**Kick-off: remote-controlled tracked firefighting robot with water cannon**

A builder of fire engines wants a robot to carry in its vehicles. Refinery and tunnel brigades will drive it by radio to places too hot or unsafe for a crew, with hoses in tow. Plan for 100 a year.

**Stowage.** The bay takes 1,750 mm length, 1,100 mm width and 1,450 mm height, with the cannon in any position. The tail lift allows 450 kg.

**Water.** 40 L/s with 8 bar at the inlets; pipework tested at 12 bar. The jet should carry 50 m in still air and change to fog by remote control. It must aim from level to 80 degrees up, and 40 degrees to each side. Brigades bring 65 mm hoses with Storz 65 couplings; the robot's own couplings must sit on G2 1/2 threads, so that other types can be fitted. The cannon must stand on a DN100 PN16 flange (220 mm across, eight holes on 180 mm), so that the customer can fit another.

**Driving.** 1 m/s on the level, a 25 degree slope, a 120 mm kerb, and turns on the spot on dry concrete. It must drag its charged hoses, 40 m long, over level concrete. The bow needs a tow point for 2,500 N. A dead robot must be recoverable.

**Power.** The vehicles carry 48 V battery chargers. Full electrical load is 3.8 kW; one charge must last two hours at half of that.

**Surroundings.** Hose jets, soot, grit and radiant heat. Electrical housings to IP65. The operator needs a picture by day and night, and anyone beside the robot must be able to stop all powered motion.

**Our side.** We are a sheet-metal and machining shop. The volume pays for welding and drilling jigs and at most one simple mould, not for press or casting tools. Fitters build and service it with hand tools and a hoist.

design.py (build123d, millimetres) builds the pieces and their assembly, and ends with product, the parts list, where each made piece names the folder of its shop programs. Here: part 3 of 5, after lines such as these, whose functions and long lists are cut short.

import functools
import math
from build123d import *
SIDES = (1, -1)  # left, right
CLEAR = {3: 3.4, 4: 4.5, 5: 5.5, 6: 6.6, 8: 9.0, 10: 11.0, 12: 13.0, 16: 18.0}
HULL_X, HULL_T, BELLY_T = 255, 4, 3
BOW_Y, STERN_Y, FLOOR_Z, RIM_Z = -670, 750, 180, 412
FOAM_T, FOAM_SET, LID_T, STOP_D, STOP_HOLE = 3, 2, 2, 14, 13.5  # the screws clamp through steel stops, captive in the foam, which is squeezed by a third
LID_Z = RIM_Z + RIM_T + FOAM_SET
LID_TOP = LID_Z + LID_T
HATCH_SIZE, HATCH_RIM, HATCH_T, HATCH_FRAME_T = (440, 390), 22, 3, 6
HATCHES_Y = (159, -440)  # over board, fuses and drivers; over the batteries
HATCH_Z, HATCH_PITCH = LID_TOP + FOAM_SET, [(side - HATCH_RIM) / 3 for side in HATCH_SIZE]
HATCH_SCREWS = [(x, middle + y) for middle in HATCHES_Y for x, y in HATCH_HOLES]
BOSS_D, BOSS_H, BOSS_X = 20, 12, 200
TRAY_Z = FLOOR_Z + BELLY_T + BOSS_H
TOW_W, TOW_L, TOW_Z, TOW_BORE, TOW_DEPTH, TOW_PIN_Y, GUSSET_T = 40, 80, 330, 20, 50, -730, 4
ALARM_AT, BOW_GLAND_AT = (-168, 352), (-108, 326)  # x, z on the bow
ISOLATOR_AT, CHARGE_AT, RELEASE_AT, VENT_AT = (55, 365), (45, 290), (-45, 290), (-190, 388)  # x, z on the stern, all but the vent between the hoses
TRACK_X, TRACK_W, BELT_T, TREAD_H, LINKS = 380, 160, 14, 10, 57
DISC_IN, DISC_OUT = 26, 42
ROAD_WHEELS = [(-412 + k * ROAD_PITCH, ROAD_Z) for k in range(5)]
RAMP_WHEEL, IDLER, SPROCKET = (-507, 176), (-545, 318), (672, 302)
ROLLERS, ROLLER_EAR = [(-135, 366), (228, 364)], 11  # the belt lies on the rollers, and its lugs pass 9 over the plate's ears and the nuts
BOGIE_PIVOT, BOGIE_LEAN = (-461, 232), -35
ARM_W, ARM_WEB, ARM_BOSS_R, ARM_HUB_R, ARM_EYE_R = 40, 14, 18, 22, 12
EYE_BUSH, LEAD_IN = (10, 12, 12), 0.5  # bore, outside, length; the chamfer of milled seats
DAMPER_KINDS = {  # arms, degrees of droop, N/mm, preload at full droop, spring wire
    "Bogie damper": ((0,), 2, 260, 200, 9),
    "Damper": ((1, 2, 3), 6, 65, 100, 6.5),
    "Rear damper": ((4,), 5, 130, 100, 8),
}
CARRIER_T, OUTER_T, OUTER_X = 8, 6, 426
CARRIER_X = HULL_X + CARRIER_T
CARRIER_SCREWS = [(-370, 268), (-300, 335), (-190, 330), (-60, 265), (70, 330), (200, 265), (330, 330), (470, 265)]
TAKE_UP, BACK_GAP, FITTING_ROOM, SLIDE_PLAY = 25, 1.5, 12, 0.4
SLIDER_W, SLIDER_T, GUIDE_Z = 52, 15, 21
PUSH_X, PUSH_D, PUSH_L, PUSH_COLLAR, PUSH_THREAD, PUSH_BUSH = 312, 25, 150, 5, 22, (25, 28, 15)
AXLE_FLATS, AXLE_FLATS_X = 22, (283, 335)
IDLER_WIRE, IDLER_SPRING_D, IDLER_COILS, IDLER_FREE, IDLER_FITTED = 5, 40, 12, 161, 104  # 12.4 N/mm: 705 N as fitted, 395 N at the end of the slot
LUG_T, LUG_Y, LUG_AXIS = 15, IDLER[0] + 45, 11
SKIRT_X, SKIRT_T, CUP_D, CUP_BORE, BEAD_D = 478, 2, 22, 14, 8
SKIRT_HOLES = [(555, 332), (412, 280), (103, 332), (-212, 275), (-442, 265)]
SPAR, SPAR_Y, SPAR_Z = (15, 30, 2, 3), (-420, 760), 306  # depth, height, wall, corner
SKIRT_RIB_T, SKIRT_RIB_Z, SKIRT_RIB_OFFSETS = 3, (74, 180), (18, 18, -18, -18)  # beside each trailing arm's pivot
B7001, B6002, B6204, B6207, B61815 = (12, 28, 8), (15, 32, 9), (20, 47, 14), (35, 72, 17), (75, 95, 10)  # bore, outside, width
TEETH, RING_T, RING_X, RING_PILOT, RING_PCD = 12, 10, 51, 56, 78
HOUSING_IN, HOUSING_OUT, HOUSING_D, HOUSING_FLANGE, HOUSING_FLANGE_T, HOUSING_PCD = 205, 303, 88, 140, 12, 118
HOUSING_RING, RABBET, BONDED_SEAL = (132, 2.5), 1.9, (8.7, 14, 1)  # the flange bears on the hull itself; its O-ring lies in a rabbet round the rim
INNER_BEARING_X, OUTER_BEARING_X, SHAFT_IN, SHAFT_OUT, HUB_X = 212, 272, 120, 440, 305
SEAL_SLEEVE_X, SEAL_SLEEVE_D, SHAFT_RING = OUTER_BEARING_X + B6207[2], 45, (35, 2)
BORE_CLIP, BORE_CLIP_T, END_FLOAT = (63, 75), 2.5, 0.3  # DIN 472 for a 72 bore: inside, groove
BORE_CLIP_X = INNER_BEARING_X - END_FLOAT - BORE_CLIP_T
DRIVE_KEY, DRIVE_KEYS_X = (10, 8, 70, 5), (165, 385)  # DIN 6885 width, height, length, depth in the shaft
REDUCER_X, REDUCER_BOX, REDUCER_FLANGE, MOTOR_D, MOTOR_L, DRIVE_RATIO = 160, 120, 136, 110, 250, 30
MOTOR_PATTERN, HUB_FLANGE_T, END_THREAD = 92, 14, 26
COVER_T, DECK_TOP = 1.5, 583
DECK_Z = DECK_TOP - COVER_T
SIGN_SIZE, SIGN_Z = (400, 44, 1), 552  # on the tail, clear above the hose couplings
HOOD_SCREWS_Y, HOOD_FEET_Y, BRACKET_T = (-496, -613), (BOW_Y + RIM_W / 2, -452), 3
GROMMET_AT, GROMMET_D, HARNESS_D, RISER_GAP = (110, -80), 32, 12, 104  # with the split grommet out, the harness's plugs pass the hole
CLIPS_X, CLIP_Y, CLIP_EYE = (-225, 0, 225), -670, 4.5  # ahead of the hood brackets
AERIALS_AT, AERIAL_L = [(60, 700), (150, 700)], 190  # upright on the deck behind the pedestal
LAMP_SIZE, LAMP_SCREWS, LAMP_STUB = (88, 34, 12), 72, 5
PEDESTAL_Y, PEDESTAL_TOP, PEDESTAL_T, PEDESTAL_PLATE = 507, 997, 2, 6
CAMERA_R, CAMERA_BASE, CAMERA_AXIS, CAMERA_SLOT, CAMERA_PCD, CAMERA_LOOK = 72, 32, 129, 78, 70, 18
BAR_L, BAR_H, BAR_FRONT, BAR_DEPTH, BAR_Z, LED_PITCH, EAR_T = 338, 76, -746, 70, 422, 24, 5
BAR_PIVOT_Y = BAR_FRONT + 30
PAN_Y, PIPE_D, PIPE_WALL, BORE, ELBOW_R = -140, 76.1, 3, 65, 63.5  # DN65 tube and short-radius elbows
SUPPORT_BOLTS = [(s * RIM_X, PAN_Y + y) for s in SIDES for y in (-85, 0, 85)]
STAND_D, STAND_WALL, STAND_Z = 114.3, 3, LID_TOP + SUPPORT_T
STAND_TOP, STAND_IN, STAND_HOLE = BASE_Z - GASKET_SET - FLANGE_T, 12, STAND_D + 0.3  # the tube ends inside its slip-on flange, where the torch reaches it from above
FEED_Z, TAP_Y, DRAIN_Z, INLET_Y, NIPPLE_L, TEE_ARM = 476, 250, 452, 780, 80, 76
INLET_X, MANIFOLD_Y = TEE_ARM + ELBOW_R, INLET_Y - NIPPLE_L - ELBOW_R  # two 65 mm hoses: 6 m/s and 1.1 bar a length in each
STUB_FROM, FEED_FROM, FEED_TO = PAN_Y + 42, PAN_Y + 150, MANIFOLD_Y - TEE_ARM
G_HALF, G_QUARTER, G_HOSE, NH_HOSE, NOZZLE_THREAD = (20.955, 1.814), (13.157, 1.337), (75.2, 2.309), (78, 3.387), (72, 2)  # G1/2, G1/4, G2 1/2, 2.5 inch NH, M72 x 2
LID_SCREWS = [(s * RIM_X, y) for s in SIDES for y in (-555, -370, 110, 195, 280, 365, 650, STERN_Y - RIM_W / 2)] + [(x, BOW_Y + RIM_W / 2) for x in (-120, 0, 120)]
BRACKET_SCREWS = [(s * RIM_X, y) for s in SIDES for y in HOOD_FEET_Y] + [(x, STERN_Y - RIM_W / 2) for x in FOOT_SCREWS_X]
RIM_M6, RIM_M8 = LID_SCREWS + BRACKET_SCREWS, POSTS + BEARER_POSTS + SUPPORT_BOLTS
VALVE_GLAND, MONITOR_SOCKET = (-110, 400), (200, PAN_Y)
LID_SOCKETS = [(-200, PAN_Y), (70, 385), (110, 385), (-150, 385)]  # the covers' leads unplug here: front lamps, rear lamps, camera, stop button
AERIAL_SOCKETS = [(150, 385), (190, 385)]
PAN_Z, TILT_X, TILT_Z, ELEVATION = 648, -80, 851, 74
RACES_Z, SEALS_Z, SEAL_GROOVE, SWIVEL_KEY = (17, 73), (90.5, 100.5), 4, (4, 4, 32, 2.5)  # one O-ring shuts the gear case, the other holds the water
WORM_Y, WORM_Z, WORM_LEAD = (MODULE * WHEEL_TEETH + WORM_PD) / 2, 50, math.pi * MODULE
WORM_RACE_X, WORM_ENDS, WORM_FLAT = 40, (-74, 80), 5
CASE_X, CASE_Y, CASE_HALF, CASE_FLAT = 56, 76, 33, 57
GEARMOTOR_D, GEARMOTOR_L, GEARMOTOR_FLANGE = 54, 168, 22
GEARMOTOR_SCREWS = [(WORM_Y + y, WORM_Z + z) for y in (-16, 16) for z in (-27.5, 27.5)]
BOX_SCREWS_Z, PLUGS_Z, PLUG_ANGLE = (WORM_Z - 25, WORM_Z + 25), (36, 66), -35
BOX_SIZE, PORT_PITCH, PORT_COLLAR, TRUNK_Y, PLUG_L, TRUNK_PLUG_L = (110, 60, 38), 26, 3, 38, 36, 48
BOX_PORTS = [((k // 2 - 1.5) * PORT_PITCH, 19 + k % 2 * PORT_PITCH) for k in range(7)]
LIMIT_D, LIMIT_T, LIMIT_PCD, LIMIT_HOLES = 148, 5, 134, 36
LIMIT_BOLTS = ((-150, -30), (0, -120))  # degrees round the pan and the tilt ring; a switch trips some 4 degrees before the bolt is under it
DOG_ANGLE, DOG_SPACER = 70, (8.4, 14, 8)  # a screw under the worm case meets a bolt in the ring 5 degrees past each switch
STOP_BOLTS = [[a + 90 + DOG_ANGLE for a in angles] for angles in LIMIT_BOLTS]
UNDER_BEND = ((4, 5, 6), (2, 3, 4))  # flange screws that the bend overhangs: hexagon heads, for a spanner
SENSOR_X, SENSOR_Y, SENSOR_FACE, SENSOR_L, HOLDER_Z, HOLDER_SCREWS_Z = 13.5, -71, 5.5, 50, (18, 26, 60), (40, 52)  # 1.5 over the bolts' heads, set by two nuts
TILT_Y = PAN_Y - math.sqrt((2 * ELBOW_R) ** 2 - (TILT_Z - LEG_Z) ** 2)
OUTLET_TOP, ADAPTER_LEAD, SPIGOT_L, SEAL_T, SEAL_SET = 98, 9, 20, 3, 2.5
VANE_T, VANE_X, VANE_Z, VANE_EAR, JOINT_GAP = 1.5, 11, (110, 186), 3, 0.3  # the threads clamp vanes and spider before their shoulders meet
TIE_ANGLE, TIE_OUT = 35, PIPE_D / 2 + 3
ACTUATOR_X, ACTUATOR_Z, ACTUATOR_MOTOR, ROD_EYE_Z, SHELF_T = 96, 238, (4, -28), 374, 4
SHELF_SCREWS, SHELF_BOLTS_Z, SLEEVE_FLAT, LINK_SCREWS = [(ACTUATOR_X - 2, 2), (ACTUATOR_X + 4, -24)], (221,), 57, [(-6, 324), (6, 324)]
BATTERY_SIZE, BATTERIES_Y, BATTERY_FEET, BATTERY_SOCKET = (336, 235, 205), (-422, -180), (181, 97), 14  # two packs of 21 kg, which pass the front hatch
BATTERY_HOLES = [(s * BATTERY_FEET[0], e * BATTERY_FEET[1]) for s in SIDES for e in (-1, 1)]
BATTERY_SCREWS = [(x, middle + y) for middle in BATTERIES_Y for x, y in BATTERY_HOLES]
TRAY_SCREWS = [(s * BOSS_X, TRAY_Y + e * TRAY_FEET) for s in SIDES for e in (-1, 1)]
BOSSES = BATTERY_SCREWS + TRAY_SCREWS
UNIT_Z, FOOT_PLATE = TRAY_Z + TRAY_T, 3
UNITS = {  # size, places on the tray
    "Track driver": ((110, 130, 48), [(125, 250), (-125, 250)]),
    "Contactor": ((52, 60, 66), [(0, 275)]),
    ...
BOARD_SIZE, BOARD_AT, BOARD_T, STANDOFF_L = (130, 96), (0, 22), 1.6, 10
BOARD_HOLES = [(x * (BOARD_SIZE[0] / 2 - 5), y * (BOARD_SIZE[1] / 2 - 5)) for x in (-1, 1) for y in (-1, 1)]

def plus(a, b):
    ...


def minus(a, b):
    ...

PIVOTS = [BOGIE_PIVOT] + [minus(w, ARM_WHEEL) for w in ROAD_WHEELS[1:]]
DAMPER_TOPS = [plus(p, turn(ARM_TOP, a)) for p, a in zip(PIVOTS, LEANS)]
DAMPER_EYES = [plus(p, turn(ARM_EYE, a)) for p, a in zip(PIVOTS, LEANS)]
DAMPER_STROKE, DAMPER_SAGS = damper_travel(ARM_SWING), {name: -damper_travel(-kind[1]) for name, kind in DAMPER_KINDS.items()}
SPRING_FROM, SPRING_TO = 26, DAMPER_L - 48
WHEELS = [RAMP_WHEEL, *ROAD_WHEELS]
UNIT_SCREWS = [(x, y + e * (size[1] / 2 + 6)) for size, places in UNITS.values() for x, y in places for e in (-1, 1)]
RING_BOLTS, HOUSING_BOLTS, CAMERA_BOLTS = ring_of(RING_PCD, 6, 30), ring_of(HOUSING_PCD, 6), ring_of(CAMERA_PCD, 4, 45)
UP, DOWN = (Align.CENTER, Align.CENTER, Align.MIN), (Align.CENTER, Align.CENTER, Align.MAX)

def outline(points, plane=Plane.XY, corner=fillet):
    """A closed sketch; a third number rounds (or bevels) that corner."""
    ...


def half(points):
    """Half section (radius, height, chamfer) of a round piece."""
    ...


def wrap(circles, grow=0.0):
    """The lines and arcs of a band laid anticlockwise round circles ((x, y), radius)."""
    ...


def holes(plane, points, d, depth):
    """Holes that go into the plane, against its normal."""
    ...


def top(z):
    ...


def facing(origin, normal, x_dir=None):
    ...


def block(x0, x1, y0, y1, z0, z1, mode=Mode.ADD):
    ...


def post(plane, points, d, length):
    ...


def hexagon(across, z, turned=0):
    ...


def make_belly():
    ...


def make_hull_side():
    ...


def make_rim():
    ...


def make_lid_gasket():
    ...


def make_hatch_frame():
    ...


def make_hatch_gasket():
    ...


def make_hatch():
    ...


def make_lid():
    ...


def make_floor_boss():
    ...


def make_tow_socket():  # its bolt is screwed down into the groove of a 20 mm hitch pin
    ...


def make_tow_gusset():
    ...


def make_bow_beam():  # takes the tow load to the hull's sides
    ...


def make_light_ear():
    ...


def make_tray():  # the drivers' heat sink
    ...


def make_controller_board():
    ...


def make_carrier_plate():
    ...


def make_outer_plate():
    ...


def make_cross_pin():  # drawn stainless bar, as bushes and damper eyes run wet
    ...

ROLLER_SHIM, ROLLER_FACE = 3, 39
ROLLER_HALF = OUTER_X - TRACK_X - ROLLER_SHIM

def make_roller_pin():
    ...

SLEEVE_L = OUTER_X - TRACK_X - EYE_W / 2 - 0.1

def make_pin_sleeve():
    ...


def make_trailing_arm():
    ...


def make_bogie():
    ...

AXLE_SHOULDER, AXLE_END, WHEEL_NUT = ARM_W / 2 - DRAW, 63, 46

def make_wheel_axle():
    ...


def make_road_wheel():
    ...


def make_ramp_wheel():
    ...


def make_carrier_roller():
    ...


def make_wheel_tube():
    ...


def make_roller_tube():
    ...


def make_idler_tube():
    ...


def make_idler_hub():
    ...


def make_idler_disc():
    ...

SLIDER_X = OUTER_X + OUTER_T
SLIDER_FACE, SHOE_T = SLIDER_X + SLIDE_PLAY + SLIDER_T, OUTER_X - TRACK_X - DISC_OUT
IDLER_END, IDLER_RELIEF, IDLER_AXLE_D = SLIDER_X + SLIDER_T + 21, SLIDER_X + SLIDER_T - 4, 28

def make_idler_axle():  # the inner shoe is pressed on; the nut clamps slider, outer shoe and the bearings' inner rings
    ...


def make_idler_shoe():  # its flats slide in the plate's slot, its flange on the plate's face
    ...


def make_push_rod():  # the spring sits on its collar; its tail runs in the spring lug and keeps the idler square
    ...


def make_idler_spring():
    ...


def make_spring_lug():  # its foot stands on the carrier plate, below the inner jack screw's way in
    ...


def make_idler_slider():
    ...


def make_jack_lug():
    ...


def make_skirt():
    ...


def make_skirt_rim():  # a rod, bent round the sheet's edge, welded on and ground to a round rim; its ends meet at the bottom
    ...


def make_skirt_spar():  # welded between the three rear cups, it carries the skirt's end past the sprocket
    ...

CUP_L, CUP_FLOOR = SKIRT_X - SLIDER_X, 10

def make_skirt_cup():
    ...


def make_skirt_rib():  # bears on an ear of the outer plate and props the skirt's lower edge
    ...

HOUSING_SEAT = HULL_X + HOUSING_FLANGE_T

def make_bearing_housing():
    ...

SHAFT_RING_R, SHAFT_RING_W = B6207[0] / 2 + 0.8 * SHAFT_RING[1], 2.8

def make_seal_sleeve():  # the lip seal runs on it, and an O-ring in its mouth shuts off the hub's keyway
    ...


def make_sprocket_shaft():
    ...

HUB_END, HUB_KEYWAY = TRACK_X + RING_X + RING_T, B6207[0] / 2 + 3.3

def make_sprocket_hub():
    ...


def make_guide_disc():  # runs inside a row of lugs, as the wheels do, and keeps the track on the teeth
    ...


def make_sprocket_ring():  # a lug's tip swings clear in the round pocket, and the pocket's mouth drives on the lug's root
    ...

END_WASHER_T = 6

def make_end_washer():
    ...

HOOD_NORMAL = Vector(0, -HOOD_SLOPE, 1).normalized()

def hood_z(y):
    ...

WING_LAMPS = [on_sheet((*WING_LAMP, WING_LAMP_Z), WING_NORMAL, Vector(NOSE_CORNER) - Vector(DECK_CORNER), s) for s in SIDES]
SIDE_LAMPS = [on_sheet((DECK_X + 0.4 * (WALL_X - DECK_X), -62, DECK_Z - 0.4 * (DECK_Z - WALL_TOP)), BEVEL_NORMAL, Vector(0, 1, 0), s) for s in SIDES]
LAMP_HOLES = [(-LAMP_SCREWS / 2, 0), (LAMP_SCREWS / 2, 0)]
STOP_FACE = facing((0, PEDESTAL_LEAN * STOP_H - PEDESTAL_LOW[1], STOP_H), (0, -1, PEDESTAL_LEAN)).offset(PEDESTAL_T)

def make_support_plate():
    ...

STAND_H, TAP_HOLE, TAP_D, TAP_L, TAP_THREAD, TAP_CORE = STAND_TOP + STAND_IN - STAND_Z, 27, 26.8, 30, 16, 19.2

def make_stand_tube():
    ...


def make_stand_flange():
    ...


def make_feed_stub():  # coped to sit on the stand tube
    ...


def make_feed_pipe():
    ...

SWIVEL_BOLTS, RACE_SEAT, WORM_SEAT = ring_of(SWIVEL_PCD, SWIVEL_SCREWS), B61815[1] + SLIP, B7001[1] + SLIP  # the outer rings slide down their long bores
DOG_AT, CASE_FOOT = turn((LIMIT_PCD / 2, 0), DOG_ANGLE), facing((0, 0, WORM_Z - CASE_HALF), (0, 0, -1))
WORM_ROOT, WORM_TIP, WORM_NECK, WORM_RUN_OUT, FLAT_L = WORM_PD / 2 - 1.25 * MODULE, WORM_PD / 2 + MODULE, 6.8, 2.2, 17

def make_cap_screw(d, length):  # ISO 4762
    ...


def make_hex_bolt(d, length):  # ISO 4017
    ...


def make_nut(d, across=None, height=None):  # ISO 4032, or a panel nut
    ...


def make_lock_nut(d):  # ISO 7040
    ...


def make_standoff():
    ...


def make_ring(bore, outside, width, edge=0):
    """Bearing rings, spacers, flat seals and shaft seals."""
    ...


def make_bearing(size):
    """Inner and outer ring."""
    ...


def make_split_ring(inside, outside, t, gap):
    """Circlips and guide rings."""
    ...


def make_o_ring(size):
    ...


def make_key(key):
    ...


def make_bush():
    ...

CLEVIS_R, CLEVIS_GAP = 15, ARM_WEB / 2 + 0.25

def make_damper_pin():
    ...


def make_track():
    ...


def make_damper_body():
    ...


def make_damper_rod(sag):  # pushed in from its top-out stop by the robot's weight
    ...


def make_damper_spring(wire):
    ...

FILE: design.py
REDUCER_IN, INPUT_R, OUTPUT_SHOULDER = REDUCER_X - 52, 14, REDUCER_X + 36
MOTOR_BOLTS = [(x, y) for x in (-MOTOR_PATTERN / 2, MOTOR_PATTERN / 2) for y in (-MOTOR_PATTERN / 2, MOTOR_PATTERN / 2)]


def make_reducer_case():  # the input lies along x, through the +x face; its pocket is 2 deeper than the housing's spigot
    face, h, floor = HULL_X - HULL_T, REDUCER_BOX / 2, HOUSING_IN - 2
    with BuildPart() as part:
        with BuildSketch(top(REDUCER_IN)):
            RectangleRounded(REDUCER_BOX, REDUCER_BOX, 8)
        extrude(amount=INNER_BEARING_X - REDUCER_IN)
        revolve(half([(HOUSING_D / 2 + 0.1, INNER_BEARING_X), (52, INNER_BEARING_X), (52, face - 16), (REDUCER_FLANGE / 2, face - 16), (REDUCER_FLANGE / 2, face), (HOUSING_D / 2 + 0.1, face, 0.8)]))
        holes(top(INNER_BEARING_X), [(0, 0)], HOUSING_D + 0.2, INNER_BEARING_X - floor)
        holes(top(floor), [(0, 0)], 44.2, floor - OUTPUT_SHOULDER)
        holes(top(OUTPUT_SHOULDER), [(0, 0)], 56, OUTPUT_SHOULDER - SHAFT_IN + 4)
        holes(top(face), HOUSING_BOLTS, 8, 16)
        holes(Plane.YZ.offset(h), [(0, REDUCER_X)], 2 * INPUT_R + 0.2, h)
        holes(Plane.YZ.offset(h), [(0, REDUCER_X)], 70, 4)
        holes(Plane.YZ.offset(h), [plus((0, REDUCER_X), p) for p in MOTOR_BOLTS], 6, 16)
    return part.part


def make_reducer_output():
    end = INNER_BEARING_X - 1
    with BuildPart() as part:
        revolve(half([(B6207[0] / 2, SHAFT_IN - 3.9), (27.9, SHAFT_IN - 3.9), (27.9, OUTPUT_SHOULDER - 0.1), (22, OUTPUT_SHOULDER - 0.1), (22, end), (B6207[0] / 2, end, 0.8)]))
        block(0, HUB_KEYWAY, -DRIVE_KEY[0] / 2, DRIVE_KEY[0] / 2, SHAFT_IN - 4, end, Mode.SUBTRACT)
    return part.part


def make_reducer_input():  # z = 0 at the motor's flange
    with BuildPart() as part:
        post(top(-32), [(0, 0)], 2 * INPUT_R, 28.9)
        holes(top(-3), [(0, 0)], 19, 24)
        block(8, 10, -6, 6, -27, -5)
    return part.part


def make_track_motor():  # with its brake and encoder under the rear cowl
    with BuildPart() as part:
        with BuildSketch():
            RectangleRounded(MOTOR_D, MOTOR_D, 8)
        extrude(amount=12)
        revolve(half([(0, -3), (34.95, -3, 0.5), (34.95, 12), (52, 12), (52, 165), (49, 165), (49, 170), (52, 170), (52, 222, 2), (36, 222), (36, MOTOR_L, 4), (0, MOTOR_L)]))
        block(-30, 30, 40, 68, 130, 165)  # sockets for phases, brake and encoder
        holes(top(12), MOTOR_BOLTS, CLEAR[6], 12)
        holes(top(120), [(0, 0)], 19.2, 124)
        holes(top(120), [(0, 0)], 56.4, 100)
    return part.part


def make_track_motor_rotor():
    with BuildPart() as part:
        revolve(half([(0, -27), (9.5, -27), (9.5, 20.2), (28, 20.2), (28, 119.8), (0, 119.8)]))
        block(8, 10, -7, 7, -27, -4, Mode.SUBTRACT)
    return part.part


GEARMOTOR_BOLTS = [(y - WORM_Y, z - WORM_Z) for y, z in GEARMOTOR_SCREWS]
GEARMOTOR_GLAND_Z = 62


def make_gearmotor():  # z = 0 on the housing
    r = GEARMOTOR_D / 2
    with BuildPart() as part:
        with BuildSketch():
            RectangleRounded(56, 68, 4)
        extrude(amount=GEARMOTOR_FLANGE)
        revolve(half([(0, GEARMOTOR_FLANGE), (r, GEARMOTOR_FLANGE), (r, 40), (r - 0.8, 40.8), (r, 41.6), (r, 88), (r - 0.8, 88.8), (r, 89.6), (r, GEARMOTOR_L, 1.5), (0, GEARMOTOR_L)]))
        post(top(WORM_RACE_X + B7001[2] - CASE_X + 0.05), [(0, 0)], B7001[1] - 0.06, 8)
        post(facing((0, 0, GEARMOTOR_GLAND_Z), (0, -1, 0)), [(0, 0)], 16, r + 20)
        holes(top(GEARMOTOR_FLANGE), GEARMOTOR_BOLTS, CLEAR[5], GEARMOTOR_FLANGE)
        holes(top(22.1), [(0, 0)], 20.2, 32)
    return part.part


def make_gearmotor_output():  # a hollow shaft with a flat, in the worm's own frame
    with BuildPart() as part:
        post(top(WORM_ENDS[0] - 4), [(0, 0)], 20, FLAT_L + 3)
        holes(top(WORM_ENDS[0] + FLAT_L), [(0, 0)], B7001[0], FLAT_L)
        block(WORM_FLAT, 7, -5, 5, WORM_ENDS[0] - 2, WORM_ENDS[0] + FLAT_L - 1)
    return part.part


KNOB_Z, KNOB_SCREW_Z = CASE_X + 3, CASE_X + 13


def make_hand_knob():
    with BuildPart() as part:
        with BuildSketch(top(KNOB_Z + 22)) as star:
            Circle(22)
            with PolarLocations(25, 6):
                Circle(8, mode=Mode.SUBTRACT)
            fillet(star.vertices(), 2)
        extrude(amount=13)
        post(top(KNOB_Z), [(0, 0)], 21, 22)
        holes(top(WORM_ENDS[1]), [(0, 0)], B7001[0], WORM_ENDS[1] - KNOB_Z)
        holes(Plane.YZ.offset(11), [(0, KNOB_SCREW_Z)], 4, 11)
    return part.part


def make_proximity_switch():
    with BuildPart() as part:
        revolve(half([(0, 0), (6, 0, 0.6), (6, SENSOR_L - 8), (5, SENSOR_L - 8), (5, SENSOR_L, 1.5), (0, SENSOR_L)]))
    return part.part


PORT_FACE, TRUNK_FACE = top(BOX_SIZE[2] / 2 + PORT_COLLAR), facing((BOX_SIZE[0] / 2 + PORT_COLLAR, TRUNK_Y, 0), (1, 0, 0))
PORT_THREAD, TRUNK_THREAD, PLUG_STEM = (12, 1), (23, 1), 8


def make_junction_box():  # seven M12 sockets on top, the harness's M23 socket in its end
    x, depth, z = BOX_SIZE[0] / 2, BOX_SIZE[1], BOX_SIZE[2] / 2
    with BuildPart() as part:
        block(-32, 32, 0, 3, -31, 31)
        block(-x, x, 3, depth, -z, z)
        fillet(part.edges().filter_by(Axis.Y), 3)
        post(top(z), BOX_PORTS, 16, PORT_COLLAR)
        post(TRUNK_FACE.offset(-PORT_COLLAR), [(0, 0)], 28, PORT_COLLAR)
        holes(PORT_FACE, BOX_PORTS, PORT_THREAD[0], PLUG_STEM + 2)
        holes(TRUNK_FACE, [(0, 0)], TRUNK_THREAD[0], PLUG_STEM + 2)
        holes(facing((0, 3, 0), (0, 1, 0)), [(0, z - WORM_Z) for z in BOX_SCREWS_Z], CLEAR[4], 3)
    return part.part


def make_actuator_case():
    with BuildPart() as part:
        extrude(Face(Wire(wrap([((0, 0), 14), (ACTUATOR_MOTOR, 17.5)]))), 20)
        post(top(20), [(0, 0)], 22, 77)
        post(top(20), [ACTUATOR_MOTOR], 32, 72)
        post(top(92), [(0, 0)], 24, 5)  # the tube's end cap
        for z in (29, 88):  # seams of the motor's end shields
            with Locations((*ACTUATOR_MOTOR, z)):
                Torus(16, 0.5, mode=Mode.SUBTRACT)
        post(facing((0, 0, 29), (-1, -2, 0)), [(0, 0)], 5, 12.5)  # the tube's set screw
        holes(top(97), [(0, 0)], 18.2, 66)
        holes(top(9), [minus(p, (ACTUATOR_X, 0)) for p in SHELF_SCREWS], 4, 9)
    return part.part


def make_actuator_rod():
    eye = ROD_EYE_Z - ACTUATOR_Z
    with BuildPart() as part:
        revolve(half([(0, 31), (9, 31), (9, eye + 12, 4), (0, eye + 12)]))
        block(7, 10, -9, 9, eye - 8, eye + 13, Mode.SUBTRACT)
        holes(Plane.YZ.offset(10), [(0, eye)], 6.1, 20)
    return part.part


def make_camera_base():
    with BuildPart() as part:
        revolve(half([(0, 0), (CAMERA_R + 1, 0), (CAMERA_R + 1, 6), (CAMERA_R - 0.5, 9), (CAMERA_R - 0.5, 22), (CAMERA_R + 1, 23), (CAMERA_R + 1, CAMERA_BASE, 1),
                      (20, CAMERA_BASE), (20, 44), (26, 44), (26, 50), (0, 50)]))
        holes(top(12), CAMERA_BOLTS, 6, 12)
    return part.part


def make_camera_yoke():
    r = CAMERA_R - 1
    with BuildPart() as part:
        revolve(half([(20.1, CAMERA_BASE + 0.1), (CAMERA_R - 3, CAMERA_BASE + 0.1), (CAMERA_R - 3, 34), (CAMERA_R + 1, 34), (CAMERA_R + 1, 39), (r, 42), (r, CAMERA_AXIS + 8), (r - 2, CAMERA_AXIS + 9),
                      (0, CAMERA_AXIS + 9), (0, 50.2), (26.2, 50.2), (26.2, 43.9), (20.1, 43.9)]))
        with Locations((0, 0, CAMERA_AXIS)):
            Sphere(r - 0.5)
        with BuildSketch(Plane.XZ):
            with Locations((0, CAMERA_AXIS + 20)):
                RectangleRounded(CAMERA_SLOT, 150, 26)
        extrude(amount=CAMERA_R + 2, both=True, mode=Mode.SUBTRACT)
        holes(Plane.YZ.offset(CAMERA_SLOT / 2), [(0, CAMERA_AXIS)], 2 * r + 2, CAMERA_SLOT)
        holes(Plane.YZ.offset(CAMERA_SLOT / 2 + 10), [(0, CAMERA_AXIS)], 24.2, CAMERA_SLOT + 20)
    return part.part


CAMERA_LENS = facing((0, -65, 0), (0, -1, 0))
CAMERA_LAMPS = [facing(Vector(x, -60, 33).normalized() * 68, (x, -60, 33)) for x in (-19, 0, 19)]


def make_camera_head():
    with BuildPart() as part:
        Sphere(CAMERA_R - 1, rotation=(0, 90, 0))
        Box(CAMERA_SLOT - 1, 200, 200, mode=Mode.INTERSECT)
        post(Plane.YZ.offset(-CAMERA_SLOT / 2 - 9.9), [(0, 0)], 24, CAMERA_SLOT + 19.8)
        holes(CAMERA_LENS.offset(10), [(0, 0)], 42, 12)
        with Locations(CAMERA_LENS.offset(-1)):  # the lens's bevelled surround
            Cone(21, 31, 5, align=UP, mode=Mode.SUBTRACT)
        for plane in CAMERA_LAMPS:
            holes(plane.offset(5), [(0, 0)], 13, 7)
        holes(facing((0, -60, -40), (0, -60, -40)), [(0, 0)], 5, 5)  # microphone
        for toward, d in (((-31, -51, -39), 6), ((31, -51, -39), 6), ((-31, -57, 28), 4)):  # the face plate's sunk screws; the light sensor
            holes(facing(Vector(toward).normalized() * CAMERA_R, toward), [(0, 0)], d, 3)
    return part.part


def make_camera_glass(d, proud):
    with BuildPart() as part:
        revolve(half([(0, -2), (d / 2, -2), (d / 2, proud, 0.5), (0, proud)]))
    return part.part


LED_PLACES = [((k - 5.5) * LED_PITCH, z) for k in range(12) for z in (-11.5, 11.5)]
LED_FIELD = (12 * LED_PITCH + 2, 48)


def make_light_bar():  # faces +z
    with BuildPart() as part:
        fins = [p for y in (-26, -13, 0, 13, 26) for p in ((y - 4, -BAR_DEPTH), (y - 4, 16 - BAR_DEPTH), (y + 4, 16 - BAR_DEPTH), (y + 4, -BAR_DEPTH))]
        extrude(outline([(-BAR_H / 2 + 2, -2, 3), (-BAR_H / 2 + 2, -BAR_DEPTH), *fins, (BAR_H / 2 - 2, -BAR_DEPTH), (BAR_H / 2 - 2, -2, 3)], Plane.YZ), BAR_L / 2 - 16, both=True)
        for s in SIDES:
            extrude(outline([(-BAR_H / 2, 0, 5), (-BAR_H / 2, -BAR_DEPTH, 16), (BAR_H / 2, -BAR_DEPTH, 16), (BAR_H / 2, 0, 5)], Plane.YZ.offset(s * (BAR_L / 2 - 8))), 8, both=True)
            holes(facing((s * BAR_L / 2, 0, BAR_FRONT - BAR_PIVOT_Y), (s, 0, 0)), [(0, 0)], 8, 14)
            holes(facing((s * BAR_L / 2, 0, -6), (s, 0, 0)), [(y, 0) for y in (-28, 0, 28)], 6, 1.5)  # the end caps' sunk screws
            for x in (BAR_L / 2 - 11, BAR_L / 2 - 6):  # their grooves
                block(s * x, s * (x + 1.5), -BAR_H, BAR_H, -1, 0, Mode.SUBTRACT)
            block(16 - BAR_L / 2, BAR_L / 2 - 16, s * (BAR_H / 2 - 7), s * (BAR_H / 2 - 6), -3, -2, Mode.SUBTRACT)  # the rails that hold the lens
        block(-LED_FIELD[0] / 2, LED_FIELD[0] / 2, -LED_FIELD[1] / 2, LED_FIELD[1] / 2, -16, 0, Mode.SUBTRACT)
    return part.part


def make_light_reflector():
    cup = [(0, -10), (3, -10), (7.5, -7), (10.8, 0), (0, 0)]
    with BuildPart() as part:
        Box(*LED_FIELD, 12, align=DOWN)
        with Locations(*LED_PLACES):
            add(Solid.revolve(half(cup).face(), 360, Axis.Z), mode=Mode.SUBTRACT)
        post(top(-10), LED_PLACES, 4, 2)
    return part.part


def make_light_lens():
    with BuildPart() as part:
        Box(*LED_FIELD, 2, align=UP)
    return part.part


def make_marker_lamp():
    l, w, h = LAMP_SIZE
    with BuildPart() as part:
        with BuildSketch():
            RectangleRounded(l, w, 9)
        extrude(amount=h - 4)
        chamfer(part.edges().group_by(Axis.Z)[-1], 2)
        with BuildSketch(top(h - 4)):
            with Locations((-16, 0), (16, 0)):
                SlotOverall(30, 20)
        extrude(amount=4, taper=25)
        with BuildSketch(top(h)):  # the trough in each lens
            with Locations((-16, 0), (16, 0)):
                SlotOverall(20, 6)
        extrude(amount=-1.5, mode=Mode.SUBTRACT)
        post(top(-LAMP_STUB), [(0, 0)], 7.6, LAMP_STUB)  # moulded sleeve round the lead
        holes(top(h), LAMP_HOLES, 3.8, h)
    return part.part


def panel_part(d, across, base, profile, stem):
    """A part that stands on a panel at z = 0 and has a threaded stem through it."""
    with BuildPart() as part:
        if across:
            extrude(hexagon(across, 0), base)
        revolve(half([(0, -stem), (d / 2, -stem, 0.6), (d / 2, 0), *profile]))
    return part.part


def make_gland():
    with BuildPart() as part:
        add(panel_part(20, 24, 5, [(9.5, 0), (9.5, 8), (11.5, 8), (11.5, 24, 4), (0, 24)], 11))
        holes(top(24), [(0, 0)], 8.2, 35)
    return part.part


def make_spray_head():
    with BuildPart() as part:
        add(panel_part(G_QUARTER[0], 19, 12, [(7, 0), (7, 15), (9, 15), (9, 24, 1), (0, 24)], 11))
        holes(top(24), [(0, 0)], 3, 35)
    return part.part


TEE_Z, TEE_HALF = -22, 20


def make_spray_tee(through=True):  # or the elbow that ends a line
    back = TEE_HALF if through else 7.5
    with BuildPart() as part:
        extrude(hexagon(19, 0), -14)
        post(top(TEE_Z), [(0, 0)], 13, 9)
        post(Plane.XZ.offset(-back), [(0, TEE_Z)], 15, TEE_HALF + back)
        holes(top(0), [(0, 0)], G_QUARTER[0], 11)
        holes(top(0), [(0, 0)], 6, -TEE_Z)
        holes(Plane.XZ.offset(TEE_HALF), [(0, TEE_Z)], 8.2, 2 * TEE_HALF if through else TEE_HALF + 4)
    return part.part


VALVE_OUT = 62


def make_spray_valve():  # with its strainer; the coil stands along y
    with BuildPart() as part:
        add(panel_part(G_HALF[0], 27, 10, [(13, 0), (13, VALVE_OUT + 10), (0, VALVE_OUT + 10)], 12))
        post(Plane.XZ.offset(-22), [(0, 32)], 22, 22)
        block(-17, 17, 22, 62, 15, 49)
        post(Plane.YZ.offset(-24), [(0, VALVE_OUT)], 15, 48)
        holes(top(VALVE_OUT), [(0, 0)], 12, VALVE_OUT + 12)
        holes(Plane.YZ.offset(24), [(0, VALVE_OUT)], 8.2, 48)
    return part.part


def make_drain_valve():
    return panel_part(G_HALF[0], 27, 8, [(11, 0), (11, 22, 2), (0, 22)], 12)


def make_vent():
    return panel_part(16, 19, 4, [(9, 0), (9, 11, 2), (0, 11)], 12)


def make_cable_tie():  # round the elbow and the actuator's lead
    loop = [((0, 0), PIPE_D / 2 + 0.15), ((TIE_OUT, 0), 2.6)]
    with BuildPart() as part:
        extrude(Face(Wire(wrap(loop, 1.2)), [Wire(wrap(loop))]), 2.4, both=True)
        with PolarLocations(PIPE_D / 2 + 3.5, 1, -75):  # its head
            Box(5.5, 8, 8)
    return part.part


def make_lead_tie():  # round two switch leads
    loop = [((s * 2, 0), 2.1) for s in SIDES]
    with BuildPart() as part:
        extrude(Face(Wire(wrap(loop, 1)), [Wire(wrap(loop))]), 1.25, both=True)
        block(5, 9, -2.2, 2.2, -2.2, 2.2)
    return part.part


def make_hose_coupling():  # Storz 65; its flap shuts when the other inlet runs alone; z = 0 at the seal's seat
    with BuildPart() as part:
        revolve(half([(G_HOSE[0] / 2, -20), (43, -20, 1), (43, -6), (50, -2), (50, 10, 1), (BORE / 2, 10), (BORE / 2, SEAL_SET), (G_HOSE[0] / 2, SEAL_SET)]))
        for s in SIDES:
            block(s * 37, s * 45, -12, 12, 10, 19)
            block(s * 45, s * 49, -12, 12, 15, 19)
    return part.part


def make_alarm():
    return panel_part(16, 0, 0, [(27, 0), (27, 36, 3), (21, 36), (21, 33), (9, 33), (9, 36, 1), (0, 36)], 12)


def make_alarm_face():
    return make_ring(18, 42, 2)


def make_stop_button():
    return panel_part(22, 0, 0, [(15, 0), (15, 12), (11, 12), (11, 22), (20, 22), (20, 34, 5), (0, 34)], 40)


def make_isolator():
    with BuildPart() as part:
        add(panel_part(22, 0, 0, [(22, 0), (22, 14, 3), (0, 14)], 40))
        block(-5, 5, -20, 20, 14, 32)
    return part.part


def make_capped_socket():
    return panel_part(22, 0, 0, [(17, 0), (17, 4), (14, 4), (14, 22, 2), (0, 22)], 24)


def make_lid_socket(thread_d, height=PLUG_L):  # with the lead's plug on it
    r = thread_d / 2
    return panel_part(thread_d, thread_d + 4, 4, [(r - 1, 0), (r - 1, 8), (r + 1, 8), (r + 1, 20), (r - 2, 22), (r - 3, height, 1), (0, height)], 11)


def make_plug(thread_d, length):  # coupling ring and moulded grip
    r = thread_d / 2
    return panel_part(thread_d, 0, 0, [(r + 1.5, 0), (r + 1.5, 11, 0.5), (r, 11), (r, 13), (r + 1, 13), (r + 1, length - 12), (0.8 * r, length), (0, length)], PLUG_STEM)


def make_lead_clip():
    with BuildPart() as part:
        Box(19, 19, 2, align=UP)
        Box(8, 8, CLIP_EYE + 3.5, align=UP)
        holes(Plane.YZ.offset(4), [(0, CLIP_EYE)], 4.4, 8)
    return part.part


def make_warning_sign():
    with BuildPart() as part:
        with BuildSketch():
            RectangleRounded(*SIGN_SIZE[:2], 4)
        extrude(amount=SIGN_SIZE[2])
    return part.part


def make_aerial():  # a quarter wave at 433 MHz over the steel deck
    return panel_part(16, 0, 0, [(13, 0), (13, 10, 2), (6, 14), (5, 40), (2.5, 46), (2.5, AERIAL_L, 1), (0, AERIAL_L)], 12)


def make_grommet():  # slit, so that it goes round the finished harness
    bore, r = HARNESS_D / 2, GROMMET_D / 2
    with BuildPart() as part:
        revolve(half([(bore, -COVER_T - 3), (r - 0.5, -COVER_T - 3), (r + 1, -COVER_T), (r, -COVER_T), (r, 0), (r + 3, 0), (r + 3, 2, 1), (bore, 2)]))
    return part.part


def make_battery():
    w, l, h = BATTERY_SIZE
    with BuildPart() as part:
        Box(w, l, h, align=UP)
        fillet(part.edges().filter_by(Axis.Z), 10)
        Box(2 * BATTERY_FEET[0] + 26, l, 4, align=UP)
        holes(top(4), BATTERY_HOLES, CLEAR[8], 4)
        block(w / 2, w / 2 + BATTERY_SOCKET, -45, 45, h - 60, h - 25)  # keyed power socket
    return part.part


def make_unit(name):
    """A plain case on a foot with two screws, and a keyed socket at each end of its top."""
    w, l, h = UNITS[name][0]
    with BuildPart() as part:
        Box(w, l, h - 6, align=UP)
        fillet(part.edges().filter_by(Axis.Z), 3)
        Box(min(w, 40), l + 24, FOOT_PLATE, align=UP)
        block(6 - w / 2, w / 2 - 6, 4 - l / 2, 24 - l / 2, h - 6, h)
        block(6 - w / 2, w / 2 - 6, l / 2 - 24, l / 2 - 4, h - 6, h)
        holes(top(FOOT_PLATE), [(0, e * (l / 2 + 6)) for e in (-1, 1)], CLEAR[4], FOOT_PLATE)
    return part.part


# ---------------------------------------------------------------- places

def across(s, x, at, spin=0):
    """At distance x on side s, with z pointing outward."""
    return Location(facing((s * x, *at), (s, 0, 0))) * Rot(0, 0, spin)


def upright(s, x, t, at=(0, 0)):
    """A flat piece drawn in (y, z) that lies from x to x + t on side s."""
    return Location(Plane.YZ) * Pos(*at, x if s > 0 else -x - t)


def paired(offset, places):
    """On both faces of each wheel place, offset from the track's middle."""
    return [across(e, e * s * TRACK_X + offset, at) for s in SIDES for at in places for e in SIDES]


def each_side(x, places):
    return [across(s, x, at) for s in SIDES for at in places]


def frame(origin, normal, x_dir=None):
    return Location(facing(origin, normal, x_dir))


def point(place, *p):
    return [round(v, 3) for v in (place * Pos(*p)).position]


def way(place, *v):
    return [round(a - b, 4) for a, b in zip((place * Pos(*v)).position, place.position)]


FLIP = Rot(180, 0, 0)
DAMPERS = [frame((s * TRACK_X, *a), (0, *minus(b, a))) for s in SIDES for a, b in zip(DAMPER_TOPS, DAMPER_EYES)]
JACKS = [frame((s * (x + LUG_AXIS), LUG_Y, IDLER[1]), (0, 1, 0), (s, 0, 0)) for s in SIDES for x in (CARRIER_X, SLIDER_X)]
JACK_LENGTHS, JACK_TIPS = (70, 60), (IDLER[0] + IDLER_AXLE_D / 2 + BACK_GAP, IDLER[0] + SLIDER_W / 2 + BACK_GAP)
PUSH_RODS = [frame((s * PUSH_X, IDLER[0] + AXLE_FLATS / 2, IDLER[1]), (0, 1, 0), (s, 0, 0)) for s in SIDES]
SPRING_LUGS = [frame(point(p, 0, 0, PUSH_COLLAR + IDLER_FITTED + LUG_T * (s > 0)), (0, -s, 0), (s, 0, 0)) for s, p in zip(SIDES, PUSH_RODS)]
SKIRT_RIBS = [frame((s * SKIRT_X, p[0] + offset - s * SKIRT_RIB_T / 2, 0), (0, s, 0), (-s, 0, 0)) for s in SIDES for p, offset in zip(PIVOTS[1:], SKIRT_RIB_OFFSETS)]
DRIVES = each_side(0, [SPROCKET])
MOTORS = [frame((s * REDUCER_X, SPROCKET[0] - REDUCER_BOX / 2, SPROCKET[1]), (0, -1, 0)) for s in SIDES]
PAN, TILT = Pos(0, PAN_Y, PAN_Z), frame((TILT_X, TILT_Y, TILT_Z), (-1, 0, 0), (0, 0, 1))
SWIVELS = [PAN, TILT]
WORMS = [p * frame((0, WORM_Y, WORM_Z), (1, 0, 0), (0, -1, 0)) for p in SWIVELS]
GEARMOTORS = [p * frame((-CASE_X, WORM_Y, WORM_Z), (-1, 0, 0)) for p in SWIVELS]
SENSORS = [p * Pos(s * SENSOR_X, SENSOR_Y, 0) for p in SWIVELS for s in SIDES]
LIMITS = [p * Rot(0, 0, a) * Pos(LIMIT_PCD / 2, 0, 0) * Rot(0, 0, spin) for p, *bolts in zip(SWIVELS, LIMIT_BOLTS, STOP_BOLTS) for angles, spin in zip(bolts, (30, 0)) for a in angles]
DOGS = [p * Pos(*DOG_AT, WORM_Z - CASE_HALF - DOG_SPACER[2]) for p in SWIVELS]
FLANGE_SCREWS = [[[q for k, q in enumerate(SWIVEL_BOLTS) if (k in hidden) == under] for hidden in UNDER_BEND] for under in (False, True)]
BOX = PAN * Pos(0, CASE_Y, WORM_Z)
PORTS, TRUNK = [BOX * Location(PORT_FACE) * Pos(*p) for p in BOX_PORTS], BOX * Location(TRUNK_FACE)
PEDESTAL_HALVES = [Pos(0, PEDESTAL_Y, DECK_TOP + PEDESTAL_PLATE) * Rot(0, 0, a) for a in (0, 180)]
STOP_BUTTON = PEDESTAL_HALVES[1] * Location(STOP_FACE)
CLIPS = [frame((x, CLIP_Y, hood_z(CLIP_Y)), -HOOD_NORMAL) for x in CLIPS_X]
JET = (0, -math.cos(math.radians(ELEVATION)), math.sin(math.radians(ELEVATION)))
NOZZLE = frame((0, TILT_Y, TILT_Z), JET)
ACTUATOR = NOZZLE * Pos(ACTUATOR_X, 0, ACTUATOR_Z)
CAMERA = Pos(0, PEDESTAL_Y, PEDESTAL_TOP)
CAMERA_HEAD = CAMERA * Pos(0, 0, CAMERA_AXIS) * Rot(-CAMERA_LOOK, 0, 0)
BAR = frame((0, BAR_FRONT, BAR_Z), (0, -1, 0))
BOW = lambda at: frame((at[0], BOW_Y, at[1]), (0, -1, 0))
STERN = lambda at: frame((at[0], STERN_Y, at[1]), (0, 1, 0))
INSIDE = Pos(0, 0, -BELLY_T) * FLIP
SOCKETS = [frame((-32, TAP_Y, FEED_Z), (-1, 0, 0), (0, -1, 0)), frame((0, PAN_Y - 52, DRAIN_Z), (0, -1, 0))]
VALVE = SOCKETS[0] * Pos(0, 0, TAP_L)
INLETS = [frame((s * INLET_X, INLET_Y, FEED_Z), (0, 1, 0)) for s in SIDES]
VANES = [[NOZZLE * Rot(0, 0, a) * Pos(0, s * VANE_X + VANE_T / 2, 0) * Rot(90, 0, 0) for s in SIDES] for a in (0, 90)]
CARRIER_SEATS = [across(-s, HULL_T - HULL_X, p) for s in SIDES for p in CARRIER_SCREWS]
HOUSING_SEATS = [p * Pos(*q, HOUSING_SEAT) for p in DRIVES for q in HOUSING_BOLTS]
DAMPER_PLACES = {name: [p for i, p in enumerate(DAMPERS) if i % len(PIVOTS) in kind[0]] for name, kind in DAMPER_KINDS.items()}
LAMPS = [Location(p) for p in WING_LAMPS + SIDE_LAMPS]
SQUEEZE, FOAM_SQUEEZE = (SEAL_T - SEAL_SET) / 2, (FOAM_T - FOAM_SET) / 2
TIE = NOZZLE * Pos(-ELBOW_R, 0, ELBOW_R) * Rot(0, TIE_ANGLE, 0) * Pos(ELBOW_R, 0, 0)
LEAD_RUNS = [((-48, -200, 740), (-76, -150, 742)), ((-176, -325, 795), (-190, -250, 768))]  # where the pan's and the tilt's two switch leads run side by side
LEAD_TIES = [frame((Vector(a) + Vector(b)) / 2, minus(b, a), Vector(minus(b, a)).cross(Vector(0, 0, 1)).cross(Vector(minus(b, a)))) for a, b in LEAD_RUNS]
STOPS = [Pos(*p, LID_Z - FOAM_SET) for p in RIM_M6 + RIM_M8] + [Pos(*p, LID_TOP) for p in HATCH_SCREWS]

if __name__ == "__main__":
    wheel_bearing, idler_bearing, shaft_bearing, worm_bearing, swivel_bearing = map(make_bearing, (B6002, B6204, B6207, B7001, B61815))
    wheel_races = paired(ARM_W / 2 - B6002[2], WHEELS) + paired(ROLLER_HALF - B6002[2], ROLLERS)
    shaft_races = [p * Pos(0, 0, x) for p in DRIVES for x in (INNER_BEARING_X, OUTER_BEARING_X)]
    worm_races = [p * Pos(0, 0, x) for p in WORMS for x in (WORM_RACE_X, -WORM_RACE_X - B7001[2])]
    swivel_races = [p * Pos(0, 0, z) for p in SWIVELS for z in RACES_Z]
    at = lambda places, piece: [piece.moved(p) for p in places]
    units = lambda name: at([Pos(x, y, UNIT_Z) for x, y in UNITS[name][1]], make_unit(name))

    damper_springs = lambda name: at([p * Pos(0, 0, SPRING_FROM) for p in DAMPER_PLACES[name]], make_damper_spring(DAMPER_KINDS[name][4]))
    assembly = Compound(children=[
        Location() * make_belly(),  # Belly-1
        *at([upright(s, HULL_X - HULL_T, HULL_T) for s in SIDES], make_hull_side()),  # Hull side
        Pos(0, 0, RIM_Z) * make_rim(),  # Rim-1
        *at([Pos(*p, TRAY_Z - BOSS_H) for p in BOSSES], make_floor_boss()),  # Floor boss
        BOW((0, TOW_Z)) * make_tow_socket(),  # Tow socket-1
        Pos(0, BOW_Y, TOW_Z + TOW_W / 2) * make_tow_gusset(),  # Tow gusset-1
        Pos(0, BOW_Y + BELLY_T, TOW_Z - TOW_W / 2 - 2 * GUSSET_T) * make_bow_beam(),  # Bow beam-1
        Pos(0, TOW_PIN_Y, TOW_Z + 42) * make_hex_bolt(10, 30),  # Tow bolt-1
        *at([upright(s, BAR_L / 2, EAR_T) for s in SIDES], make_light_ear()),  # Light ear
        Pos(0, 0, LID_Z - FOAM_T + FOAM_SQUEEZE) * make_lid_gasket(),  # Lid gasket-1
        *at(STOPS, make_ring(8.4, STOP_D, FOAM_SET)),  # Gasket stop
        Pos(0, 0, LID_Z) * make_lid(),  # Lid-1
        *at([Pos(0, y, LID_Z - HATCH_FRAME_T) for y in HATCHES_Y], make_hatch_frame()),  # Hatch frame
        *at([Pos(0, y, LID_TOP - FOAM_SQUEEZE) for y in HATCHES_Y], make_hatch_gasket()),  # Hatch gasket
        *at([Pos(0, y, HATCH_Z) for y in HATCHES_Y], make_hatch()),  # Hatch
        *at([Pos(*p, HATCH_Z + HATCH_T) for p in HATCH_SCREWS], make_cap_screw(6, 16)),  # Hatch screw
        *at([Pos(*p, LID_TOP) for p in LID_SCREWS], make_cap_screw(6, 12)),  # Lid screw
        *at([Pos(*p, LID_TOP + BRACKET_T) for p in BRACKET_SCREWS], make_cap_screw(6, 16)),  # Bracket screw

        *at([upright(s, HULL_X, CARRIER_T) for s in SIDES], make_carrier_plate()),  # Carrier plate
        *at([p * Pos(0, 0, BONDED_SEAL[2]) for p in CARRIER_SEATS], make_cap_screw(8, 14)),  # Carrier screw
        *at(CARRIER_SEATS + HOUSING_SEATS, make_ring(*BONDED_SEAL)),  # Bonded seal
        *at(each_side(CARRIER_X, PIVOTS + DAMPER_TOPS), make_cross_pin()),  # Cross pin
        *at(each_side(OUTER_X - SLEEVE_L, PIVOTS + DAMPER_TOPS), make_pin_sleeve()),  # Pin sleeve
        *at(each_side(CARRIER_X, ROLLERS), make_roller_pin()),  # Roller pin
        *at([upright(s, OUTER_X, OUTER_T) for s in SIDES], make_outer_plate()),  # Outer plate
        *at(each_side(SLIDER_X, PIVOTS + DAMPER_TOPS + ROLLERS), make_lock_nut(12)),  # Pin nut
        *at([upright(1, s * TRACK_X, 0, BOGIE_PIVOT) for s in SIDES], make_bogie()),  # Bogie
        *at([upright(1, s * TRACK_X, 0, p) for s in SIDES for p in PIVOTS[1:]], make_trailing_arm()),  # Trailing arm
        *at(paired(ARM_W / 2, PIVOTS), make_bush()),  # Arm bush
        *at([across(1, s * TRACK_X - EYE_BUSH[2] / 2, p) for s in SIDES for p in DAMPER_EYES], make_ring(*EYE_BUSH)),  # Eye bush
        *at(DAMPER_PLACES["Bogie damper"], make_damper_body()),  # Bogie damper body
        *at(DAMPER_PLACES["Bogie damper"], make_damper_rod(DAMPER_SAGS["Bogie damper"])),  # Bogie damper rod
        *damper_springs("Bogie damper"),  # Bogie damper spring
        *at(DAMPER_PLACES["Damper"], make_damper_body()),  # Damper body
        *at(DAMPER_PLACES["Damper"], make_damper_rod(DAMPER_SAGS["Damper"])),  # Damper rod
        *damper_springs("Damper"),  # Damper spring
        *at(DAMPER_PLACES["Rear damper"], make_damper_body()),  # Rear damper body
        *at(DAMPER_PLACES["Rear damper"], make_damper_rod(DAMPER_SAGS["Rear damper"])),  # Rear damper rod
        *damper_springs("Rear damper"),  # Rear damper spring
        *at([across(1, s * TRACK_X + CLEVIS_R, p) for s in SIDES for p in DAMPER_EYES], make_damper_pin()),  # Damper pin
        *at(each_side(TRACK_X, WHEELS), make_wheel_axle()),  # Wheel axle
        *at(paired(0, [RAMP_WHEEL]), make_ramp_wheel()),  # Ramp wheel
        *at(paired(0, ROAD_WHEELS), make_road_wheel()),  # Road wheel
        *at(paired(WHEEL_NUT, WHEELS), make_lock_nut(12)),  # Wheel nut
        *at(wheel_races, wheel_bearing[0]),  # Wheel bearing inner
        *at(wheel_races, wheel_bearing[1]),  # Wheel bearing outer
        *at(each_side(TRACK_X, WHEELS), make_wheel_tube()),  # Wheel tube
        *at(each_side(TRACK_X, ROLLERS), make_carrier_roller()),  # Carrier roller
        *at(each_side(TRACK_X, ROLLERS), make_roller_tube()),  # Roller tube
        *at(each_side(OUTER_X - ROLLER_SHIM, ROLLERS), make_ring(15, 20, ROLLER_SHIM)),  # Roller spacer
        *at(each_side(CARRIER_X, [IDLER]), make_idler_axle()),  # Idler axle
        *at(each_side(TRACK_X, [IDLER]), make_idler_hub()),  # Idler hub
        *at(each_side(TRACK_X, [IDLER]), make_idler_tube()),  # Idler tube
        *at(paired(0, [IDLER]), make_idler_disc()),  # Idler disc
        *at(paired(DISC_OUT - B6204[2], [IDLER]), idler_bearing[0]),  # Idler bearing inner
        *at(paired(DISC_OUT - B6204[2], [IDLER]), idler_bearing[1]),  # Idler bearing outer
        *at([across(e * s, e * x, IDLER) for s in SIDES for e, x in ((-1, CARRIER_X + SLIDE_PLAY), (1, OUTER_X))], make_idler_shoe()),  # Idler shoe
        *at(SPRING_LUGS, make_spring_lug()),  # Spring lug
        *at(SPRING_LUGS, make_ring(*PUSH_BUSH)),  # Push rod bush
        *at(PUSH_RODS, make_push_rod()),  # Push rod
        *at([p * Pos(0, 0, PUSH_COLLAR) for p in PUSH_RODS], make_idler_spring()),  # Idler spring
        *at([p * Pos(0, 0, -AXLE_FLATS) * FLIP for p in PUSH_RODS], make_hex_bolt(10, 40)),  # Push rod screw
        *at([upright(s, SLIDER_X + SLIDE_PLAY, SLIDER_T, IDLER) for s in SIDES], make_idler_slider()),  # Idler slider
        *at(each_side(SLIDER_FACE, [IDLER]), make_lock_nut(16)),  # Idler nut
        *at(each_side(SLIDER_FACE, [plus(IDLER, (0, e * GUIDE_Z)) for e in SIDES]), make_cap_screw(6, 20)),  # Guide screw
        *at(JACKS, make_jack_lug()),  # Jack lug
        *at([p * Pos(0, 0, JACK_TIPS[0] + JACK_LENGTHS[0] - LUG_Y) * Rot(0, 0, 30) for p in JACKS[::2]], make_hex_bolt(10, JACK_LENGTHS[0])),  # Inner jack screw
        *at([p * Pos(0, 0, JACK_TIPS[1] + JACK_LENGTHS[1] - LUG_Y) * Rot(0, 0, 30) for p in JACKS[1::2]], make_hex_bolt(10, JACK_LENGTHS[1])),  # Outer jack screw
        *at([p * Pos(0, 0, LUG_T) * Rot(0, 0, 30) for p in JACKS] + [Pos(0, TOW_PIN_Y, TOW_Z + TOW_W / 2 + GUSSET_T)], make_nut(10)),  # Jam nut
        *at([upright(1, s * TRACK_X, 0) for s in SIDES], make_track()),  # Track
        *at([upright(s, SKIRT_X, SKIRT_T) for s in SIDES], make_skirt()),  # Skirt
        *at([upright(s, SKIRT_X - BEAD_D / 2, 0) for s in SIDES], make_skirt_rim()),  # Skirt rim
        *at([frame((s * (SKIRT_X - SPAR[0] / 2), SPAR_Y[0], SPAR_Z), (0, 1, 0)) for s in SIDES], make_skirt_spar()),  # Skirt spar
        *at(SKIRT_RIBS, make_skirt_rib()),  # Skirt rib
        *at(each_side(SLIDER_X, SKIRT_HOLES), make_skirt_cup()),  # Skirt cup
        *at(each_side(SLIDER_X + CUP_FLOOR, SKIRT_HOLES), make_cap_screw(6, 16)),  # Skirt screw

        *at(DRIVES, make_bearing_housing()),  # Bearing housing
        *at([p * Pos(0, 0, HULL_X + RABBET / 2) for p in DRIVES], make_o_ring(HOUSING_RING)),  # Housing seal
        *at([p * Pos(0, 0, BORE_CLIP_X) for p in DRIVES], make_split_ring(*BORE_CLIP, BORE_CLIP_T, 14)),  # Bore circlip
        *at(DRIVES, make_seal_sleeve()),  # Seal sleeve
        *at([p * Pos(0, 0, SEAL_SLEEVE_X + SHAFT_RING_W / 2) for p in DRIVES], make_o_ring(SHAFT_RING)),  # Keyway seal
        *at([p * Pos(0, 0, HOUSING_OUT - 10) for p in DRIVES], make_ring(SEAL_SLEEVE_D, 62, 8)),  # Shaft seal
        *at([p * Pos(0, 0, BONDED_SEAL[2]) for p in HOUSING_SEATS], make_cap_screw(8, 30)),  # Housing screw
        *at(shaft_races, shaft_bearing[0]),  # Shaft bearing inner
        *at(shaft_races, shaft_bearing[1]),  # Shaft bearing outer
        *at(DRIVES, make_sprocket_shaft()),  # Sprocket shaft
        *at([p * frame((B6207[0] / 2 - DRIVE_KEY[3], 0, x), (1, 0, 0), (0, 0, 1)) for p in DRIVES for x in DRIVE_KEYS_X], make_key(DRIVE_KEY)),  # Drive key
        *at(DRIVES, make_sprocket_hub()),  # Sprocket hub
        *at(paired(0, [SPROCKET]), make_guide_disc()),  # Guide disc
        *at(paired(RING_X, [SPROCKET]), make_sprocket_ring()),  # Sprocket ring
        *at([p * Pos(*q) for p in paired(RING_X + RING_T, [SPROCKET]) for q in RING_BOLTS], make_cap_screw(8, 40)),  # Ring screw
        *at([p * Pos(0, 0, HUB_END) for p in DRIVES], make_end_washer()),  # End washer
        *at([p * Pos(0, 0, HUB_END + END_WASHER_T) for p in DRIVES], make_hex_bolt(12, 30)),  # End bolt
        *at([p * Rot(0, 0, 180) for p in DRIVES], make_reducer_case()),  # Reducer case
        *at(DRIVES, make_reducer_output()),  # Reducer output
        *at(MOTORS, make_reducer_input()),  # Reducer input
        *at(MOTORS, make_track_motor()),  # Track motor
        *at(MOTORS, make_track_motor_rotor()),  # Track motor rotor
        *at([p * Pos(*q, 12) for p in MOTORS for q in MOTOR_BOLTS], make_cap_screw(6, 25)),  # Motor screw

        *at([Pos(0, y, TRAY_Z) for y in BATTERIES_Y], make_battery()),  # Battery
        *at([Pos(*p, TRAY_Z + 4) for p in BATTERY_SCREWS], make_cap_screw(8, 14)),  # Battery screw
        Pos(0, 0, TRAY_Z) * make_tray(),  # Tray-1
        *at([Pos(*p, UNIT_Z) for p in TRAY_SCREWS], make_cap_screw(8, 16)),  # Tray screw
        *units("Track driver"),  # Track driver
        *units("Contactor"),  # Contactor
        *units("Fuse block"),  # Fuse block
        *units("Monitor driver"),  # Monitor driver
        *units("Monitor relay"),  # Monitor relay
        *units("Camera relay"),  # Camera relay
        *units("Converter 24 V"),  # Converter 24 V
        *units("Converter 12 V"),  # Converter 12 V
        *units("Data radio"),  # Data radio
        *units("Video radio"),  # Video radio
        *at([Pos(*p, UNIT_Z + FOOT_PLATE) for p in UNIT_SCREWS], make_cap_screw(4, 10)),  # Unit screw
        *at([Pos(*plus(BOARD_AT, p), UNIT_Z) for p in BOARD_HOLES], make_standoff()),  # Standoff
        Pos(*BOARD_AT, UNIT_Z + STANDOFF_L) * make_controller_board(),  # Controller board-1
        *at([Pos(*plus(BOARD_AT, p), UNIT_Z + STANDOFF_L + BOARD_T) for p in BOARD_HOLES], make_cap_screw(3, 6)),  # Board screw
        STOP_BUTTON * make_stop_button(),  # Stop button-1
        STERN(ISOLATOR_AT) * make_isolator(),  # Isolator-1
        STERN(CHARGE_AT) * make_capped_socket(),  # Charge socket-1
        STERN(RELEASE_AT) * make_capped_socket(),  # Brake release socket-1
        *at([*(STERN(p) * INSIDE for p in (ISOLATOR_AT, CHARGE_AT, RELEASE_AT)), STOP_BUTTON * Pos(0, 0, -PEDESTAL_T) * FLIP], make_nut(22, 27, 5)),  # Panel nut
        *at([Pos(*p, DECK_TOP) for p in AERIALS_AT], make_aerial()),  # Aerial
        STERN(VENT_AT) * make_vent(),  # Vent-1
        BOW(ALARM_AT) * make_alarm(),  # Alarm-1
        BOW(ALARM_AT) * Pos(0, 0, 33) * make_alarm_face(),  # Alarm face-1
        *at([*(Pos(*p, DECK_Z) * FLIP for p in AERIALS_AT), BOW(ALARM_AT) * INSIDE, STERN(VENT_AT) * INSIDE, *(Pos(*p, LID_Z) * FLIP for p in AERIAL_SOCKETS)], make_nut(16, 20, 5)),  # Stud nut
        *at([Pos(*p, LID_TOP) for p in LID_SOCKETS], make_lid_socket(20)),  # Lid socket
        *at([Pos(*p, LID_TOP) for p in AERIAL_SOCKETS], make_lid_socket(16)),  # Aerial socket
        Pos(*MONITOR_SOCKET, LID_TOP) * make_lid_socket(25, TRUNK_PLUG_L),  # Monitor socket-1
        Pos(*MONITOR_SOCKET, LID_Z) * FLIP * make_nut(25, 30, 5),  # Monitor socket nut-1
        *at([Pos(*VALVE_GLAND, LID_TOP), BOW(BOW_GLAND_AT)], make_gland()),  # Gland
        *at([*(Pos(*p, LID_Z) * FLIP for p in [VALVE_GLAND, *LID_SOCKETS]), BOW(BOW_GLAND_AT) * INSIDE], make_nut(20, 24, 5)),  # Gland nut
        BAR * make_light_bar(),  # Light bar-1
        BAR * Pos(0, 0, -4) * make_light_reflector(),  # Light reflector-1
        BAR * Pos(0, 0, -4) * make_light_lens(),  # Light lens-1
        *at(each_side(BAR_L / 2 + EAR_T, [(BAR_PIVOT_Y, BAR_Z)]), make_cap_screw(8, 16)),  # Light screw

        Pos(0, PAN_Y, LID_TOP) * make_support_plate(),  # Support plate-1
        *at([Pos(*p, STAND_Z) for p in SUPPORT_BOLTS], make_cap_screw(8, 20)),  # Support screw
        Pos(0, PAN_Y, STAND_Z) * make_stand_tube(),  # Stand tube-1
        Pos(0, PAN_Y, STAND_TOP) * make_stand_flange(),  # Stand flange-1
        frame((0, STUB_FROM, FEED_Z), (0, 1, 0)) * make_feed_stub(),  # Feed stub-1
        frame((0, FEED_FROM, FEED_Z), (0, 1, 0)) * make_feed_pipe(),  # Feed pipe-1
